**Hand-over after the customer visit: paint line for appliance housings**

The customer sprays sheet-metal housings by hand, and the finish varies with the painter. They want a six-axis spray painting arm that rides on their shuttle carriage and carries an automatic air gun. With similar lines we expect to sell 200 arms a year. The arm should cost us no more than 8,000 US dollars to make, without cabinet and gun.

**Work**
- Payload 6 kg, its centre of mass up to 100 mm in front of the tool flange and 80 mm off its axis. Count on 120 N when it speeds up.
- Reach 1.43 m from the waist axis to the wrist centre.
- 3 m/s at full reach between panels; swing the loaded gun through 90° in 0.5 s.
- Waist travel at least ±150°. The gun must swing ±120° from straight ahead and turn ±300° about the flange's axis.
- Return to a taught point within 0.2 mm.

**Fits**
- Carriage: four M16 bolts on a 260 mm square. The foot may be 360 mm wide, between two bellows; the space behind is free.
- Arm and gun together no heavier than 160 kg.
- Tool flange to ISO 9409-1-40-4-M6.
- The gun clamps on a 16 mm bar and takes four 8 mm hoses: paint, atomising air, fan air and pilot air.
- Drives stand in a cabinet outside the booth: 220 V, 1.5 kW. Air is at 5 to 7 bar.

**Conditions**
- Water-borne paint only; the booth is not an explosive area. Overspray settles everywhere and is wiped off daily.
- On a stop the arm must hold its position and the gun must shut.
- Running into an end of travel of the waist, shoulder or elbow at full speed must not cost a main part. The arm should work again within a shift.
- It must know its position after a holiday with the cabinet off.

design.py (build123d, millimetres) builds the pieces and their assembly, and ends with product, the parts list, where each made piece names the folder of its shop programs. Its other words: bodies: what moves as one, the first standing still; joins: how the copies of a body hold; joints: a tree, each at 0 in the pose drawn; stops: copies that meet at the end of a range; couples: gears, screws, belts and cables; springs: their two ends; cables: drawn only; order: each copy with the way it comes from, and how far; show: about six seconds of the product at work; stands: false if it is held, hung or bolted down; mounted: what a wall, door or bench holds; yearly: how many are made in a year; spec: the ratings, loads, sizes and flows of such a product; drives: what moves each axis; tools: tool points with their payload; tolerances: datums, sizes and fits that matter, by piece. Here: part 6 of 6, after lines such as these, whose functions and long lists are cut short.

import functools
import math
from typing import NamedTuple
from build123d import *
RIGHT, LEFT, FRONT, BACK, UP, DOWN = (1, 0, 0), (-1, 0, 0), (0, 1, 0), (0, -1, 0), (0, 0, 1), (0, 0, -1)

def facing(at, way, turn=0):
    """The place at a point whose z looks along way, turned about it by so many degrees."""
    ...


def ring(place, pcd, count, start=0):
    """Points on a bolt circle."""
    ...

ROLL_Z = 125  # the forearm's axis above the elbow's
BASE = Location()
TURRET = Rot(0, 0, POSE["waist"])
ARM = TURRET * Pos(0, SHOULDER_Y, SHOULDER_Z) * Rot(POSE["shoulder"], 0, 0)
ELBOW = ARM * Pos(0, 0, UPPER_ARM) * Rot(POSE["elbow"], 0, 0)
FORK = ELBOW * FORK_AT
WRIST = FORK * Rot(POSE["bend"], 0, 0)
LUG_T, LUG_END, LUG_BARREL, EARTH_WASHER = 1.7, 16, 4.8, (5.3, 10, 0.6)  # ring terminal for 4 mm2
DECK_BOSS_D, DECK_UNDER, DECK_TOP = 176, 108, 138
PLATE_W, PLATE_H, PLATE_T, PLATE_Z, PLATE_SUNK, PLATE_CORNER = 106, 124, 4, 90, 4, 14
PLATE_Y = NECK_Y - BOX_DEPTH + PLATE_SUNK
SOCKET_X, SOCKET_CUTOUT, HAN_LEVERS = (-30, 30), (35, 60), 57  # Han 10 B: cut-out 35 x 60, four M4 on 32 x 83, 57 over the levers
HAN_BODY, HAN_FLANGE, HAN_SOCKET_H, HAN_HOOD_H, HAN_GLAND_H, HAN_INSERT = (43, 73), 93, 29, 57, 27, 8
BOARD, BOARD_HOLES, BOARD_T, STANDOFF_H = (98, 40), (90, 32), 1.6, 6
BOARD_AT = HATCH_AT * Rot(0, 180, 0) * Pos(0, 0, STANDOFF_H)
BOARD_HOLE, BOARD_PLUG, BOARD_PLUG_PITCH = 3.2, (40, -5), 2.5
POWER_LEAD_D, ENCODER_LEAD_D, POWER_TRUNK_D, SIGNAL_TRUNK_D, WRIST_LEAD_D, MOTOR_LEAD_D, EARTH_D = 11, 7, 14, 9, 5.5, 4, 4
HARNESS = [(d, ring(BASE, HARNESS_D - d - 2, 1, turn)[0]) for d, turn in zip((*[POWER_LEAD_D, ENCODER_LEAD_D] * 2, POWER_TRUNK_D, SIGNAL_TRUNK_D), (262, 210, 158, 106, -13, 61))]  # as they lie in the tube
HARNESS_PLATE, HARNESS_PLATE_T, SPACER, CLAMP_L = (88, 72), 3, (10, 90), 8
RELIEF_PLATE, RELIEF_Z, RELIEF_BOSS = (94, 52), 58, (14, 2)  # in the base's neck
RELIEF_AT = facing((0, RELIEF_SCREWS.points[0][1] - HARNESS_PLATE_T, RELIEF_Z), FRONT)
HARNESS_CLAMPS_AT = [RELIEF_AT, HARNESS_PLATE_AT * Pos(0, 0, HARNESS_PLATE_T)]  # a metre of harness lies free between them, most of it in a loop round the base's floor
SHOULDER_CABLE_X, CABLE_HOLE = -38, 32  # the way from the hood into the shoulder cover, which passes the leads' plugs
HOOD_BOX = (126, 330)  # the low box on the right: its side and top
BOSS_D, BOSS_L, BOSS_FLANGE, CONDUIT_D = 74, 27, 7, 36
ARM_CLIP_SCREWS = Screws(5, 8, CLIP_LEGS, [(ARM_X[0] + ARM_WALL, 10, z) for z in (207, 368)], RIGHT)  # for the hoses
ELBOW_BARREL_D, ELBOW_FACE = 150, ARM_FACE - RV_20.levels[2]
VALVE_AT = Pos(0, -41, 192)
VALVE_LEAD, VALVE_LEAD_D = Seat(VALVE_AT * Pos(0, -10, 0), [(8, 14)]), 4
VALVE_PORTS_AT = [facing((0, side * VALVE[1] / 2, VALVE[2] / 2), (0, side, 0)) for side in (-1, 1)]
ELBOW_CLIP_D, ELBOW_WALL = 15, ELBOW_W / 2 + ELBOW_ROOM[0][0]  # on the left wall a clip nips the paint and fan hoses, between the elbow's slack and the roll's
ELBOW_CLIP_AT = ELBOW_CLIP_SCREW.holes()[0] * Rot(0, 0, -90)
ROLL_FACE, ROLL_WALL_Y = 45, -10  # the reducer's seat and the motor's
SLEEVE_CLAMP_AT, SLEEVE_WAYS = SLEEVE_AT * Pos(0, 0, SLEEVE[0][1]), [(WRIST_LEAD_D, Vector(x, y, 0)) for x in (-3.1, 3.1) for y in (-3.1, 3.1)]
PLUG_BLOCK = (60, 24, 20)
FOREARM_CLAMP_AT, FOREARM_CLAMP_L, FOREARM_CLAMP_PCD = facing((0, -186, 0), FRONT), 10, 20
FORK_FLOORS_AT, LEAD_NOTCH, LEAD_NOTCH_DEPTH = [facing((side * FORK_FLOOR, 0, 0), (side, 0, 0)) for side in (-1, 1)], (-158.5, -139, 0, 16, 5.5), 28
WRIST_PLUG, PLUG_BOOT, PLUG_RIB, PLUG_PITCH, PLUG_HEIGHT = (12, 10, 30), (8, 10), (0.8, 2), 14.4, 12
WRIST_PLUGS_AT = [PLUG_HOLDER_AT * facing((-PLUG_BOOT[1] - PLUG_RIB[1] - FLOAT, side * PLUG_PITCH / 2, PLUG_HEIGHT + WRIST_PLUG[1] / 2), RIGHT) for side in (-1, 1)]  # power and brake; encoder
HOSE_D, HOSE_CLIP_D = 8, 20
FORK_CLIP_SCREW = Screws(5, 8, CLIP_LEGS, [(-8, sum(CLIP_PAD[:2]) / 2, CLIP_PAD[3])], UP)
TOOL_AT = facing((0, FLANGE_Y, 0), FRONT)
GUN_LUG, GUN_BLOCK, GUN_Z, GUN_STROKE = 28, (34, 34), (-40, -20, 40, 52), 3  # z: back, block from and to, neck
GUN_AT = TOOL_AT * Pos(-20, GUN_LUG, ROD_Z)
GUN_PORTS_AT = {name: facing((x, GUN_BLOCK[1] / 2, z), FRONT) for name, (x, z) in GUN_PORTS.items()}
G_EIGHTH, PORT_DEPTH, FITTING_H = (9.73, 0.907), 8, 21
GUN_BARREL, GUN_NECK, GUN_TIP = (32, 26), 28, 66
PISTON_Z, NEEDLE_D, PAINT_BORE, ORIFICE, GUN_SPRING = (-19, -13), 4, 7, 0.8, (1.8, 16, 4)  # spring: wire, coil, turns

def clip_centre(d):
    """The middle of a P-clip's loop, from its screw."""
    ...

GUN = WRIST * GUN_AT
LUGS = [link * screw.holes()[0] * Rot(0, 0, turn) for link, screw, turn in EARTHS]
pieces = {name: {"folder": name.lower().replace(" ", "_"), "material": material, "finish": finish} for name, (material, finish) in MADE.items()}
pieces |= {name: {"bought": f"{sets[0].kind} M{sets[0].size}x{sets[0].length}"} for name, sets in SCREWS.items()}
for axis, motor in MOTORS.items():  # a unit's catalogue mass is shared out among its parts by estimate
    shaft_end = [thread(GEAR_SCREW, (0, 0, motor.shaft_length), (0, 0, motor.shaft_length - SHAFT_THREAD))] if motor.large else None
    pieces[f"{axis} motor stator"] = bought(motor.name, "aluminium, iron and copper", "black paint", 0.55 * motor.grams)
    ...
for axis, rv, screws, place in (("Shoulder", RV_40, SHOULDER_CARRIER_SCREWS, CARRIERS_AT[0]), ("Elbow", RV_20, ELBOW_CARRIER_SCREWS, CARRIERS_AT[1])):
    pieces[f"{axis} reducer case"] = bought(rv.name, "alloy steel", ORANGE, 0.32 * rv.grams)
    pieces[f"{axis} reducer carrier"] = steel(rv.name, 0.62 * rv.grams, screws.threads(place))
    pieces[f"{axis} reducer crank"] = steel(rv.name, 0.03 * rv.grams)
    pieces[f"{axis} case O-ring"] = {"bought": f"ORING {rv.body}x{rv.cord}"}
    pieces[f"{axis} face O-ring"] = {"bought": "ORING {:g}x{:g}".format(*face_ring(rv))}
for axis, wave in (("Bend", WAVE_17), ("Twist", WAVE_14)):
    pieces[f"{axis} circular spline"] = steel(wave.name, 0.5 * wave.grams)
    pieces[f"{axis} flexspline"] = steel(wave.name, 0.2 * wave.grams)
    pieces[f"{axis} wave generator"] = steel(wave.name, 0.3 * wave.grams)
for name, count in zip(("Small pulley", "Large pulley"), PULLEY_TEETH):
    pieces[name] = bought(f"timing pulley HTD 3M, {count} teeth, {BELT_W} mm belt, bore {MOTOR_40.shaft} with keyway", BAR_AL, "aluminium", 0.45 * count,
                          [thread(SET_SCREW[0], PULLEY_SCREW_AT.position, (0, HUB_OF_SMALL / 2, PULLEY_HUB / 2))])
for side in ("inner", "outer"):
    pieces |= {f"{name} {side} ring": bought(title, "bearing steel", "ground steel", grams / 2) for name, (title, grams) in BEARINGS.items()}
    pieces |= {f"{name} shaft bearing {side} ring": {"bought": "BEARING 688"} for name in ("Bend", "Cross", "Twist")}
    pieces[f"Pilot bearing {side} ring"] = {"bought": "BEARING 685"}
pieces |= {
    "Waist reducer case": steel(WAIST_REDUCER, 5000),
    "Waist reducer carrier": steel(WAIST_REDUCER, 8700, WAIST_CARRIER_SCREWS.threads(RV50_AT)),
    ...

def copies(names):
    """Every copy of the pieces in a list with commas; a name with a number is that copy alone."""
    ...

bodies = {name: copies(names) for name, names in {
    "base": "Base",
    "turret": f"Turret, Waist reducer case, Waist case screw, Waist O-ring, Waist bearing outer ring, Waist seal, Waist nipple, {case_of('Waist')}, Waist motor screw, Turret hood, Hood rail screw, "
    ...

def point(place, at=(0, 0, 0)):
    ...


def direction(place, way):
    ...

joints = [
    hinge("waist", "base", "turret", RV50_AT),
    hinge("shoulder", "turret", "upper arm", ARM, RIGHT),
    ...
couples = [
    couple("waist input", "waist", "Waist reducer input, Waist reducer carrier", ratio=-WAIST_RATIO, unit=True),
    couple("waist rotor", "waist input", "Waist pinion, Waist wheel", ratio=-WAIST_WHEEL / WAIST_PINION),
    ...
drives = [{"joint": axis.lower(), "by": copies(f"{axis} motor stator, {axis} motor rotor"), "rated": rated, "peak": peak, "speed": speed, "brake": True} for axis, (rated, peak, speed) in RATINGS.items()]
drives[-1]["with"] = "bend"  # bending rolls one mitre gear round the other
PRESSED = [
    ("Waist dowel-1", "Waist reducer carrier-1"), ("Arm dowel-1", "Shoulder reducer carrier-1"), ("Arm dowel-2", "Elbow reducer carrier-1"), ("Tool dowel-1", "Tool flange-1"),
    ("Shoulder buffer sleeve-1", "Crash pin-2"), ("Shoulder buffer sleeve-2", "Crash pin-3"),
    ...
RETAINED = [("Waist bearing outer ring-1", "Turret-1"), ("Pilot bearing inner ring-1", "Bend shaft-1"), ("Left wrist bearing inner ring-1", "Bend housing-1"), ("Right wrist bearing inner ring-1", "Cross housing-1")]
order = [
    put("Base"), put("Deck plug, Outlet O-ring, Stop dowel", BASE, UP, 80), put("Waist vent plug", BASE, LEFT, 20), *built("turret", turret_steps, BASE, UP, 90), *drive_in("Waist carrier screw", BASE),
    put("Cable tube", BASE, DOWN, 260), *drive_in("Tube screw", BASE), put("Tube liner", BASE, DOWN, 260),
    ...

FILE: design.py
# ---------------------------------------------------------------- The product: cables and hoses
# The cabinet, which is left out, holds six servo drivers, the 24 V supply and the stop circuit. Its stop buttons open the drivers'
# safe-torque-off inputs and the 24 V contactor: the motors lose their torque, the brakes close and the pilot valve vents the gun.
# Each driver guards its motor against overload. The arm is not purged, so it is for water-borne paint only.
# Rails, all through the two sockets on the connector box:
#   motor phases   0 to 200 V AC from the drivers; peak 19 A (shoulder), 13 A (waist, elbow), 5 A (roll), 3 A (bend, twist); left socket, two pins a phase above 10 A
#   24 V DC, 3 A   from the cabinet's supply: six brakes on the drivers' brake outputs and the pilot valve on the spray output; left socket
#   5 V DC, 0.8 A  from the drivers: six absolute encoders, each with a data pair to its driver's encoder input; right socket
#   3.6 V, 0.3 mA  from the battery board, joined to the encoders' back-up pairs behind the right socket
#   earth          in each power lead, to the motor's case, which lies on bare metal and so earths its link. Wires of 4 mm2, on bare faces under toothed washers, join
#                  the left socket to the base, the turret to the upper arm, and the forearm to the gun's bracket, which drains the spray's static charge
# Waist and shoulder have a screened power-and-brake lead (4 x 1.5 + 2 x 0.5 mm2, 11 across) and an encoder lead (3 pairs of 0.25 mm2, 7 across) each. The other
# four axes and the valve share a power trunk (4 x 1.0 + 19 x 0.5 mm2, 14 across) and a signal trunk (12 pairs of 0.14 mm2, 9 across) as far as the plug block in the
# elbow, and have their own leads from there: 0.75 mm2 to the elbow, 0.5 to the roll, 0.34 to the wrist. All are robot cable for 180 degrees of torsion a metre each way: a metre
# lies free between the clamps of the waist
LINKS = {"base": BASE, "turret": TURRET, "upper arm": ARM, "elbow": ELBOW, "forearm": FORK, "wrist": WRIST, "flange": WRIST}
INSERT_Y, PLUG_Y = PLATE_Y - PLATE_T + HAN_INSERT, ROLL_WALL_Y - PLUG_BLOCK[2]
# The harness's six cables: x and z on a socket's insert, and a service loop in the box, on which the plate or the box comes 120 out
BOX_LOOPS = [
    [(-22, 106), (-25, -229, 151), (6, -219, 173), (40, -214, 155), (41, -213, 111), (11, -199, 79)],
    [(20, 98), (22, -218, 114), (17, -200, 149), (-20, -185, 158), (-37, -189, 116), (-23, -192, 82)],
    [(-24, 70), (-29, -227, 116), (3, -225, 143), (42, -225, 125), (41, -220, 80), (2, -204, 58)],
    [(20, 68), (15, -226, 90), (1, -208, 127), (-33, -197, 124), (-42, -200, 81), (-26, -194, 48)],
    [(-38, 100), (-36, -223, 150), (-2, -204, 176), (41, -200, 161), (56, -209, 116), (29, -203, 74)],
    [(36, 110), (55, -229, 92), (56, -221, 57), (34, -236, 33), (1, -231, 33), (-12, -205, 40)],
]
FLOOR_LOOP_D, FLOOR_LOOP_Z, HARNESS_BEND = 234, 25, 49
COIL_D, COIL_START, COIL_PITCH, COIL_TURNS = 36, -366, 24, 6  # the wrist's leads lie in loose turns in the roll hub and the forearm


def on(body, *points):
    """Points of a cable on a link; a fourth member is its heading there."""
    return [[body, point(LINKS[body], at[:3]), *([direction(LINKS[body], at[3])] if len(at) > 3 else [])] for at in points]


def cable(d, finish, *legs):
    return {"d": d, "finish": finish, "through": [at for leg in legs for at in leg]}


def beside(way, u, v, right=RIGHT):
    """A cable of a bundle. Where the bundle's way starts it lies u to the right of the middle and v above it, and it keeps its place."""
    points, right, leg = [Vector(at[1]) for at in way], Vector(direction(LINKS[way[0][0]], right)), []
    for k, (body, _, *heading) in enumerate(way):
        ahead = (Vector(*heading) if heading else points[min(k + 1, len(way) - 1)] - points[k - 1]).normalized()
        right = (right - ahead * right.dot(ahead)).normalized()
        leg.append([body, point(BASE, points[k] + right * u + right.cross(ahead) * v), *heading])
    return leg


def up_the_waist(k):
    """From a socket's insert round the box to the base's clamp, once round the base's floor, and up the liner to the turret's clamp."""
    (u, v, _), ((x, z), *loop), y, high, r = HARNESS[k][1], BOX_LOOPS[k], RELIEF_AT.position.Y, HARNESS_CLAMPS_AT[1].position.Z, HARNESS_BEND
    turns = [(0, FLOOR_LOOP_D / 2, angle) for angle in range(0, 270, 45)] + [(-r, r, angle) for angle in (270, 315, 360)]
    round_the_floor = [(*point(place, (radius, 0, 0)), direction(place, FRONT)) for centre, radius, angle in turns for place in [Pos(centre, centre, FLOOR_LOOP_Z) * Rot(0, 0, angle)]]
    middle = on("base", (0, y - 3, RELIEF_Z, FRONT), (0, y + CLAMP_L + 3, RELIEF_Z, FRONT), (15, -112, 55, (0.68, 0.72, -0.14)), (50, -92, 46), (96, -60, 32), *round_the_floor,
                (0, -0.3 * r, FLOOR_LOOP_Z + 0.3 * r), (0, 0, FLOOR_LOOP_Z + r, UP), (0, 0, DECK_UNDER, UP))
    return on("base", (x, INSERT_Y, z), *loop) + beside(middle, u, -v) + on("turret", (u, v, high - CLAMP_L - 3, UP), (u, v, high + 3, UP))


def lower_conduit():
    """The way of the conduit from inside the hood to its first clip in the upper arm."""
    return (on("turret", (HOOD_BOX[0] - 9, -56, 288, RIGHT), (HOOD_BOX[0] + 34, -56, 288, RIGHT), (232, -44, 288), (292, -6, 296), (310, 50, 340), (262, 102, 402))
            + on("upper arm", (202, -16, 24), (163, -8, 82), (135, -6, 135), (126, -8, 205, UP), (126, -8, 232, UP)))


def conduit():
    """And its whole way, on through the second clip to inside the elbow."""
    return (lower_conduit() + on("upper arm", (126, -8, 341, UP), (126, -8, 375, UP), (137, -6, 438), (165, -3, 494), (196, 0, 562))
            + on("elbow", (203, -26, 62), (168, -36, 112), (ELBOW_FACE + 34, -36, 122, LEFT), (ELBOW_FACE - 11, -36, 122, LEFT)))


def at_lug(body, k, way):
    """An earth wire's end in its terminal, which it leaves (1) or enters (-1)."""
    return [[body, point(LUGS[k - 1], (LUG_END, 0, LUG_BARREL / 2)), direction(LUGS[k - 1], (way, 0, 0))]]


def wrist_leads(k):
    """From the plug block through the sleeve's clamp, the roll shaft, the loose turns and the forearm's clamp to a plug under a wrist cover; and the motor's own lead to that plug."""
    side, lead = divmod(k, 2)
    floor, plug, turn = FORK_FLOORS_AT[side], WRIST_PLUGS_AT[lead], 180 - 90 * k

    def lay(y, d, angle):
        return tuple(ring(facing((0, y, 0), FRONT), d, 1, turn + angle)[0])

    def under_cover(*points):
        return on("forearm", *[point(floor, at) for at in points])

    x, _, z = lay(0, 2 * SLEEVE_WAYS[0][1].length, -135)
    bow = [(*point(place, (0, 0, 19.5 - z)), direction(place, BACK)) for angle in range(0, 181, 45) for place in [Pos(x, PLUG_Y, ROLL_Z + 19.5) * Rot(angle, 0, 0)]]
    end = COIL_START + COIL_TURNS * COIL_PITCH
    turns = [lay(COIL_START - 23, 21, -78), lay(COIL_START - 9, 34, -37), *[lay(COIL_START + COIL_PITCH * n / 8, COIL_D, 45 * n) for n in range(8 * COIL_TURNS - 2)], lay(end - 1, COIL_D, -94), lay(end + 14, 29, -41)]
    notch = ([(-160, 2, -25), (-151, 4, -15), (-140, 5, 5), (-129, 7, 15)], [(-162, 10, -33), (-154, 10, -19), (-149, 14, 5), (-136, 20, 16)])[lead]
    tail = ([(-109.5, 35, 5), (-81, 33, 4), (-49, 32, 3), (-39, 22, 9), (-47, 10, 17)], [(-109.5, 9, 5), (-86, 3, 4), (-62, -2, 3), (-47, 7, 7), (-51, 21, 14)])[lead]
    clamped = [(*lay(FOREARM_CLAMP_AT.position.Y + y, FOREARM_CLAMP_PCD, 0), FRONT) for y in (0, FOREARM_CLAMP_L)]
    return [cable(WRIST_LEAD_D, "black rubber", on("elbow", *bow, (x, 68, ROLL_Z + z, FRONT)),
                  on("forearm", (x, COIL_START - 54, z, FRONT), *turns, *clamped), under_cover(*notch), on("forearm", (*point(floor * plug), FRONT))),
            cable(MOTOR_LEAD_D, "black rubber", under_cover(*tail), on("forearm", (*point(floor * plug, (0, 0, PLUG_BOOT[1] + WRIST_PLUG[2])), BACK)))]


def hose_to_elbow(k):
    """Four hoses lie side by side from the floor to the top of the upper arm; k counts from the middle."""
    s, u, v = k * (HOSE_D + 0.5), math.copysign(4.1, k), 4.1 if abs(k) > 1 else -4.1  # two by two in the clips
    (x, y, low), (_, _, high) = ((place * Pos(clip_centre(HOSE_CLIP_D))).position + (u, v, 0) for place in ARM_CLIP_SCREWS.holes())
    clipped = [(x, y, z, UP) for z in (low - 7, high + 7)]
    return (on("base", (-90 + s, -640, 4), (-9 + s, -505, 4), (70 + s, -403, 6), (130 + s, -262, 24), (190 + s, -135, 58), (232 + s, -25, 110))
            + on("turret", (299 + s, 60, 195), (340 + s, 95, 280), (336 + s, 128, 358), (282 + s, 158, 424 + s / 2))
            + on("upper arm", (212 + s, 22, 22 + s / 2), (165 + s, 20, 72 + s / 3), (134 + 0.7 * s, 21 + v / 2, 116), *clipped, (134 + 0.7 * s, 21 + v / 2, 462), (168 + s, 21, 503 - s / 3), (206 + s, 25, 572)))


def hose_over_elbow(k):
    """Round the back of the elbow and through the clip on its left, where the two hoses lie one over the other."""
    s, (x, y, z) = k * (HOSE_D + 0.5), (ELBOW_CLIP_AT * Pos(clip_centre(ELBOW_CLIP_D))).position
    clipped = [(x, y + end, z + k * ELBOW_CLIP_D / 2, FRONT) for end in (-7, 7)]
    return on("elbow", (224 + s, -8, 80), (190 + s, -48, 152 + s), (138, -108, 166 + s), (70, -152, 162 + s), (-23, -152, 170 + s), (-72, -116, 164 + s), *clipped, (-84, 20, 154 + s), (-80, 120, 128 + s))


def wrist_loop(u, v):
    """From the clip on the fork the hoses hang back in a loop on the right, which has the length to wind once round the gun either way."""
    x, y, z = FORK_CLIP_SCREW.holes()[0].position + clip_centre(HOSE_CLIP_D)
    return beside(on("forearm", (x, y - 14, z, FRONT), (x, y + 10, z, FRONT), (48, -72, 75), (112, -69, -12), (167, -68, -103)) + on("flange", (208, 98, -160), (200, 109, -195), (162, 114, -203), (84, 110, -154)), u, v)


def hose_to_gun(u, v, port, *bow):
    """Through the clip on the fork, where the hoses lie two by two, and round the loop to a port."""
    (x, y, z), u, v = (GUN_AT * GUN_PORTS_AT[port] * Pos(0, 0, FITTING_H)).position, 4.1 * u, 4.1 * v
    return wrist_loop(u, v) + on("flange", *bow, (x, y, z, UP))


def valve_port(k):
    return (*(VALVE_AT * VALVE_PORTS_AT[k] * Pos(0, 0, FITTING_H)).position, FRONT)


EARTH_WIRE = "#8ab020 plastic"
GLAND_Y = PLATE_Y - PLATE_T - HAN_SOCKET_H - HAN_HOOD_H - HAN_GLAND_H
cables = [
    *[cable(16, "black rubber", on("base", (x, GLAND_Y, PLATE_Z, BACK), (x - 10, GLAND_Y - 90, 55), (x - 50, GLAND_Y - 200, 9), (x - 110, GLAND_Y - 300, 8))) for x in SOCKET_X],  # to the cabinet
    *[cable(1.8, finish, on("base", (*point(BOARD_AT, (BOARD_PLUG[0] + k * BOARD_PLUG_PITCH, BOARD_PLUG[1], BOARD_T + 6)), RIGHT),
                            *[(x, y, z + 2.5 * k) for x, y, z in ((-44, -203, 154), (-30, -190, 176), (10, -186, 179), (40, -192, 177), (48, -222, 168), (44, -238, 140))], (27, INSERT_Y, 113 + 4 * k)))
      for k, finish in enumerate(("red rubber", "black rubber"))],  # battery board: plus and minus, long enough for the hatch to come 110 out
    cable(EARTH_D, EARTH_WIRE, on("base", (-41, INSERT_Y, 68, FRONT), (-24, -206, 92), (-6, -176, 130), (34, -180, 134), (54, -186, 104)), at_lug("base", 1, -1)),
    cable(EARTH_D, EARTH_WIRE, at_lug("turret", 2, 1), on("turret", (66, -59, 255), (88, -47, 276)), beside(lower_conduit(), 10.5, 7, FRONT),
          on("upper arm", (116, 3, 264), (110, 9, 283), (107.3, 25, 286), (107.3, 38, 270), (107.3, 37, 249)), at_lug("upper arm", 3, -1)),
    cable(EARTH_D, EARTH_WIRE, at_lug("forearm", 4, 1), on("forearm", (-19, -184, 56.5), (-10, -188, 60), (-1, -183.5, 63.5)), wrist_loop(-8, 0)[:2], wrist_loop(-13, 11)[2:],
          on("flange", (50, 146, -84)), at_lug("flange", 5, -1)),  # the gun's earth runs with the hoses, through their clip and round their loop
    cable(POWER_LEAD_D, "black rubber", up_the_waist(0),
          on("turret", (-5, -10, 377), (-31, -22, 397), (-59, -42, 385), (-62, -55, 347), (-43, -50, 320), (-10, -46, 314, RIGHT))),  # waist: power and brake
    cable(ENCODER_LEAD_D, "black rubber", up_the_waist(1), on("turret", (-10, -14, 364), (0, -41, 376, BACK))),  # waist: encoder
    cable(POWER_LEAD_D, "black rubber", up_the_waist(2), on("turret", (-12, 1, 389), (-20, 15, 428), (SHOULDER_CABLE_X + 5, 47, 447), (-46, 67, 450), (-62, 79, 448))),  # shoulder: power and brake
    cable(ENCODER_LEAD_D, "black rubber", up_the_waist(3),
          on("turret", (2, 7, 401), (-12, 16, 444), (SHOULDER_CABLE_X + 6, 49, 457), (-48, 71, 460), (-82, 80, 467), (-119, 80, 455))),  # shoulder: encoder
    cable(POWER_TRUNK_D, "black rubber", up_the_waist(4), on("turret", (18, -16, 369), (35, -46, 380), (50, -75, 363), (61, -84, 323), (83, -71, 295)),
          beside(conduit(), -3, 0, FRONT), on("elbow", (31, -35, 130), (10, -24, 146))),
    cable(SIGNAL_TRUNK_D, "black rubber", up_the_waist(5), on("turret", (21, 6, 361), (45, -10, 363), (60, -29, 339), (77, -41, 297)),
          beside(conduit(), 8.5, 0, FRONT), on("elbow", (34, -23, 126), (20, -18, 152))),
    cable(CONDUIT_D, "black rubber", conduit()),  # one corrugated conduit round the trunks, from seal to seal
    cable(CONDUIT_D + 3, "black rubber", on("upper arm", (126, -8, 258, UP), (126, -8, 308, UP))),  # a glue-lined shrink boot seals the earth wire where it branches off
    cable(7, "black rubber", on("elbow", (-17, PLUG_Y, 158, BACK), (-36, -60, 148), (-49.5, -56, 112), (-49.5, -37, 62), (-50, -37, 36), (-58, -46, 10, DOWN))),  # elbow: power and brake
    cable(6, "black rubber", on("elbow", (-17, PLUG_Y, 166, BACK), (-38, -52, 160), (-49.5, -44, 116), (-49.5, -28, 66), (-60, -30, 41), (-95, -42, 30), (-120, -46, 10))),  # elbow: encoder
    cable(6, "black rubber", on("elbow", (-11, PLUG_Y, 151, BACK), (-13, -58, 151, BACK), (-14, -77, 132, DOWN), (-14, -56, 113, FRONT))),  # roll: power and brake
    cable(6, "black rubber", on("elbow", (-10, PLUG_Y, 166, BACK), (-12, -72, 163), (-14, -103, 118, DOWN))),  # roll: encoder
    cable(VALVE_LEAD_D, "black rubber", on("elbow", (10, PLUG_Y, 166, BACK), (0, -51, 182, UP), (0, -51, VALVE_AT.position.Z + VALVE_LEAD_D, UP))),  # pilot valve
    *[lead for k in range(len(SLEEVE_WAYS)) for lead in wrist_leads(k)],  # twist and bend: power and brake, encoder
    cable(HOSE_D, "#d8404a plastic", hose_to_elbow(1.5), hose_over_elbow(0.5), on("elbow", (-62, 209, 80), (-35, 249, -25), (-32, 317, -39), (-63, 359, 72)),
          on("forearm", (-32, -254, 62)), hose_to_gun(1, 1, "paint", (9, 153, -121))),
    cable(HOSE_D, "#7a3a9a plastic", hose_to_elbow(0.5), hose_over_elbow(-0.5), on("elbow", (-105, 217, 60), (-111, 310, 55), (-82, 389, 139)),
          on("forearm", (-39, -242, 60)), hose_to_gun(-1, 1, "fan", (6, 172, -126))),
    cable(HOSE_D, "#4a5ac8 plastic", hose_to_elbow(-1.5), on("elbow", (190, 62, 66), (130, 160, 84), (80, 240, 45), (66, 268, -34), (16, 288, -72), (-48, 323, 1), (-74, 374, 96)),
          on("forearm", (-34, -247, 48)), hose_to_gun(-1, -1, "atomising", (6, 130, -112), (-32, 188, -108))),
    cable(HOSE_D, "#d8d0e0 plastic", hose_to_elbow(-0.5), on("elbow", (224, -8, 110), (190, -48, 172), (138, -108, 186), (62, -150, 198), (8, -134, 204), valve_port(0))),  # pilot air to the valve
    cable(HOSE_D, "#d8d0e0 plastic", on("elbow", valve_port(1), (-24, 84, 200), (-67, 161, 153), (-61, 228, 61), (-21, 250, -21), (-15, 316, -30), (-61, 342, 72)),
          on("forearm", (-26, -257, 55)), hose_to_gun(1, -1, "pilot", (10, 98, -116), (-34, 156, -106))),  # and from it; the loops under the forearm give the roll its slack
]

product = {
    "name": "Six-axis spray painting arm",
    "yearly": 200,
    "pieces": pieces,
    "bodies": bodies,
    "joins": [*[[*pair, "press"] for pair in PRESSED], *[[*pair, "glue"] for pair in RETAINED], ["Cable sleeve-1", "Elbow housing-1", "snap"], ["Tube liner-1", "Cable tube-1", "snap"],
              *[[f"{plug}-{k}", f"Plug holder-{k}", "snap"] for plug in ("Wrist plug", "Wrist encoder plug") for k in (1, 2)],
              *[[pad, "Stop block-1", "glue"] for pad in copies("Stop pad")]],
    "tolerances": {"together": [["Output shaft", "Tool flange"]]},  # the flange's dowel holes are reamed through its shaft, and the two are marked as a pair
    "joints": joints,
    "stops": [{"joint": "needle", "at": 0, "between": copies("Gun needle, Gun nozzle")}, {"joint": "needle", "at": GUN_STROKE, "between": copies("Gun needle, Gun end cap")}],
    "couples": couples,
    "drives": drives,
    "springs": [{"copy": "Gun spring-1", "from": ["flange", point(GUN, (0, 0, GUN_Z[0] + 4))], "to": ["needle", point(GUN, (0, 0, PISTON_Z[0]))]}],
    "tools": [{"on": "Tool flange-1", "at": point(WRIST * TOOL_AT), "payload_kg": 6}],
    "cables": cables,
    "order": order,
    "show": [
        {"move": {"waist": 35, "shoulder": -12, "elbow": 8, "twist": 45}, "seconds": 1},
        {"move": {"needle": GUN_STROKE}, "seconds": 0.2},
        {"move": {"waist": -25, "twist": -15}, "seconds": 1.3},
        {"move": {"shoulder": -28, "elbow": 30, "bend": -6}, "seconds": 0.7},
        {"move": {"waist": 30, "twist": 40}, "seconds": 1.3},
        {"move": {"shoulder": -15, "elbow": 5, "roll": 70, "bend": 15, "twist": -30}, "seconds": 1},
        {"move": {"needle": 0}, "seconds": 0.2},
        {"move": {"waist": 0, "shoulder": 0, "elbow": 0, "roll": 0, "bend": 0, "twist": 0}, "seconds": 1},
    ],
    "stands": False,
    "mounted": ["Base-1"],
    "spec": {
        "grams": 131000,
        "volts": 220, "watts": 1500,
        "mates": [["Tool flange-1", "PCD 40"]],
        "loads": [{"on": "Tool flange-1", "newtons": 120, "way": [0, 0, -1], "at": point(WRIST * TOOL_AT)}],  # the payload, speeding up at 1 g
        "flows": [{"of": "paint", "bar": 3, "in": point(GUN * GUN_PORTS_AT["paint"], (0, 0, 1)), "out": point(GUN, (0, 0, GUN_TIP - 1)), "open": {"needle": GUN_STROKE}, "shut": {"needle": 0}, "bore": ORIFICE}],
    },
}
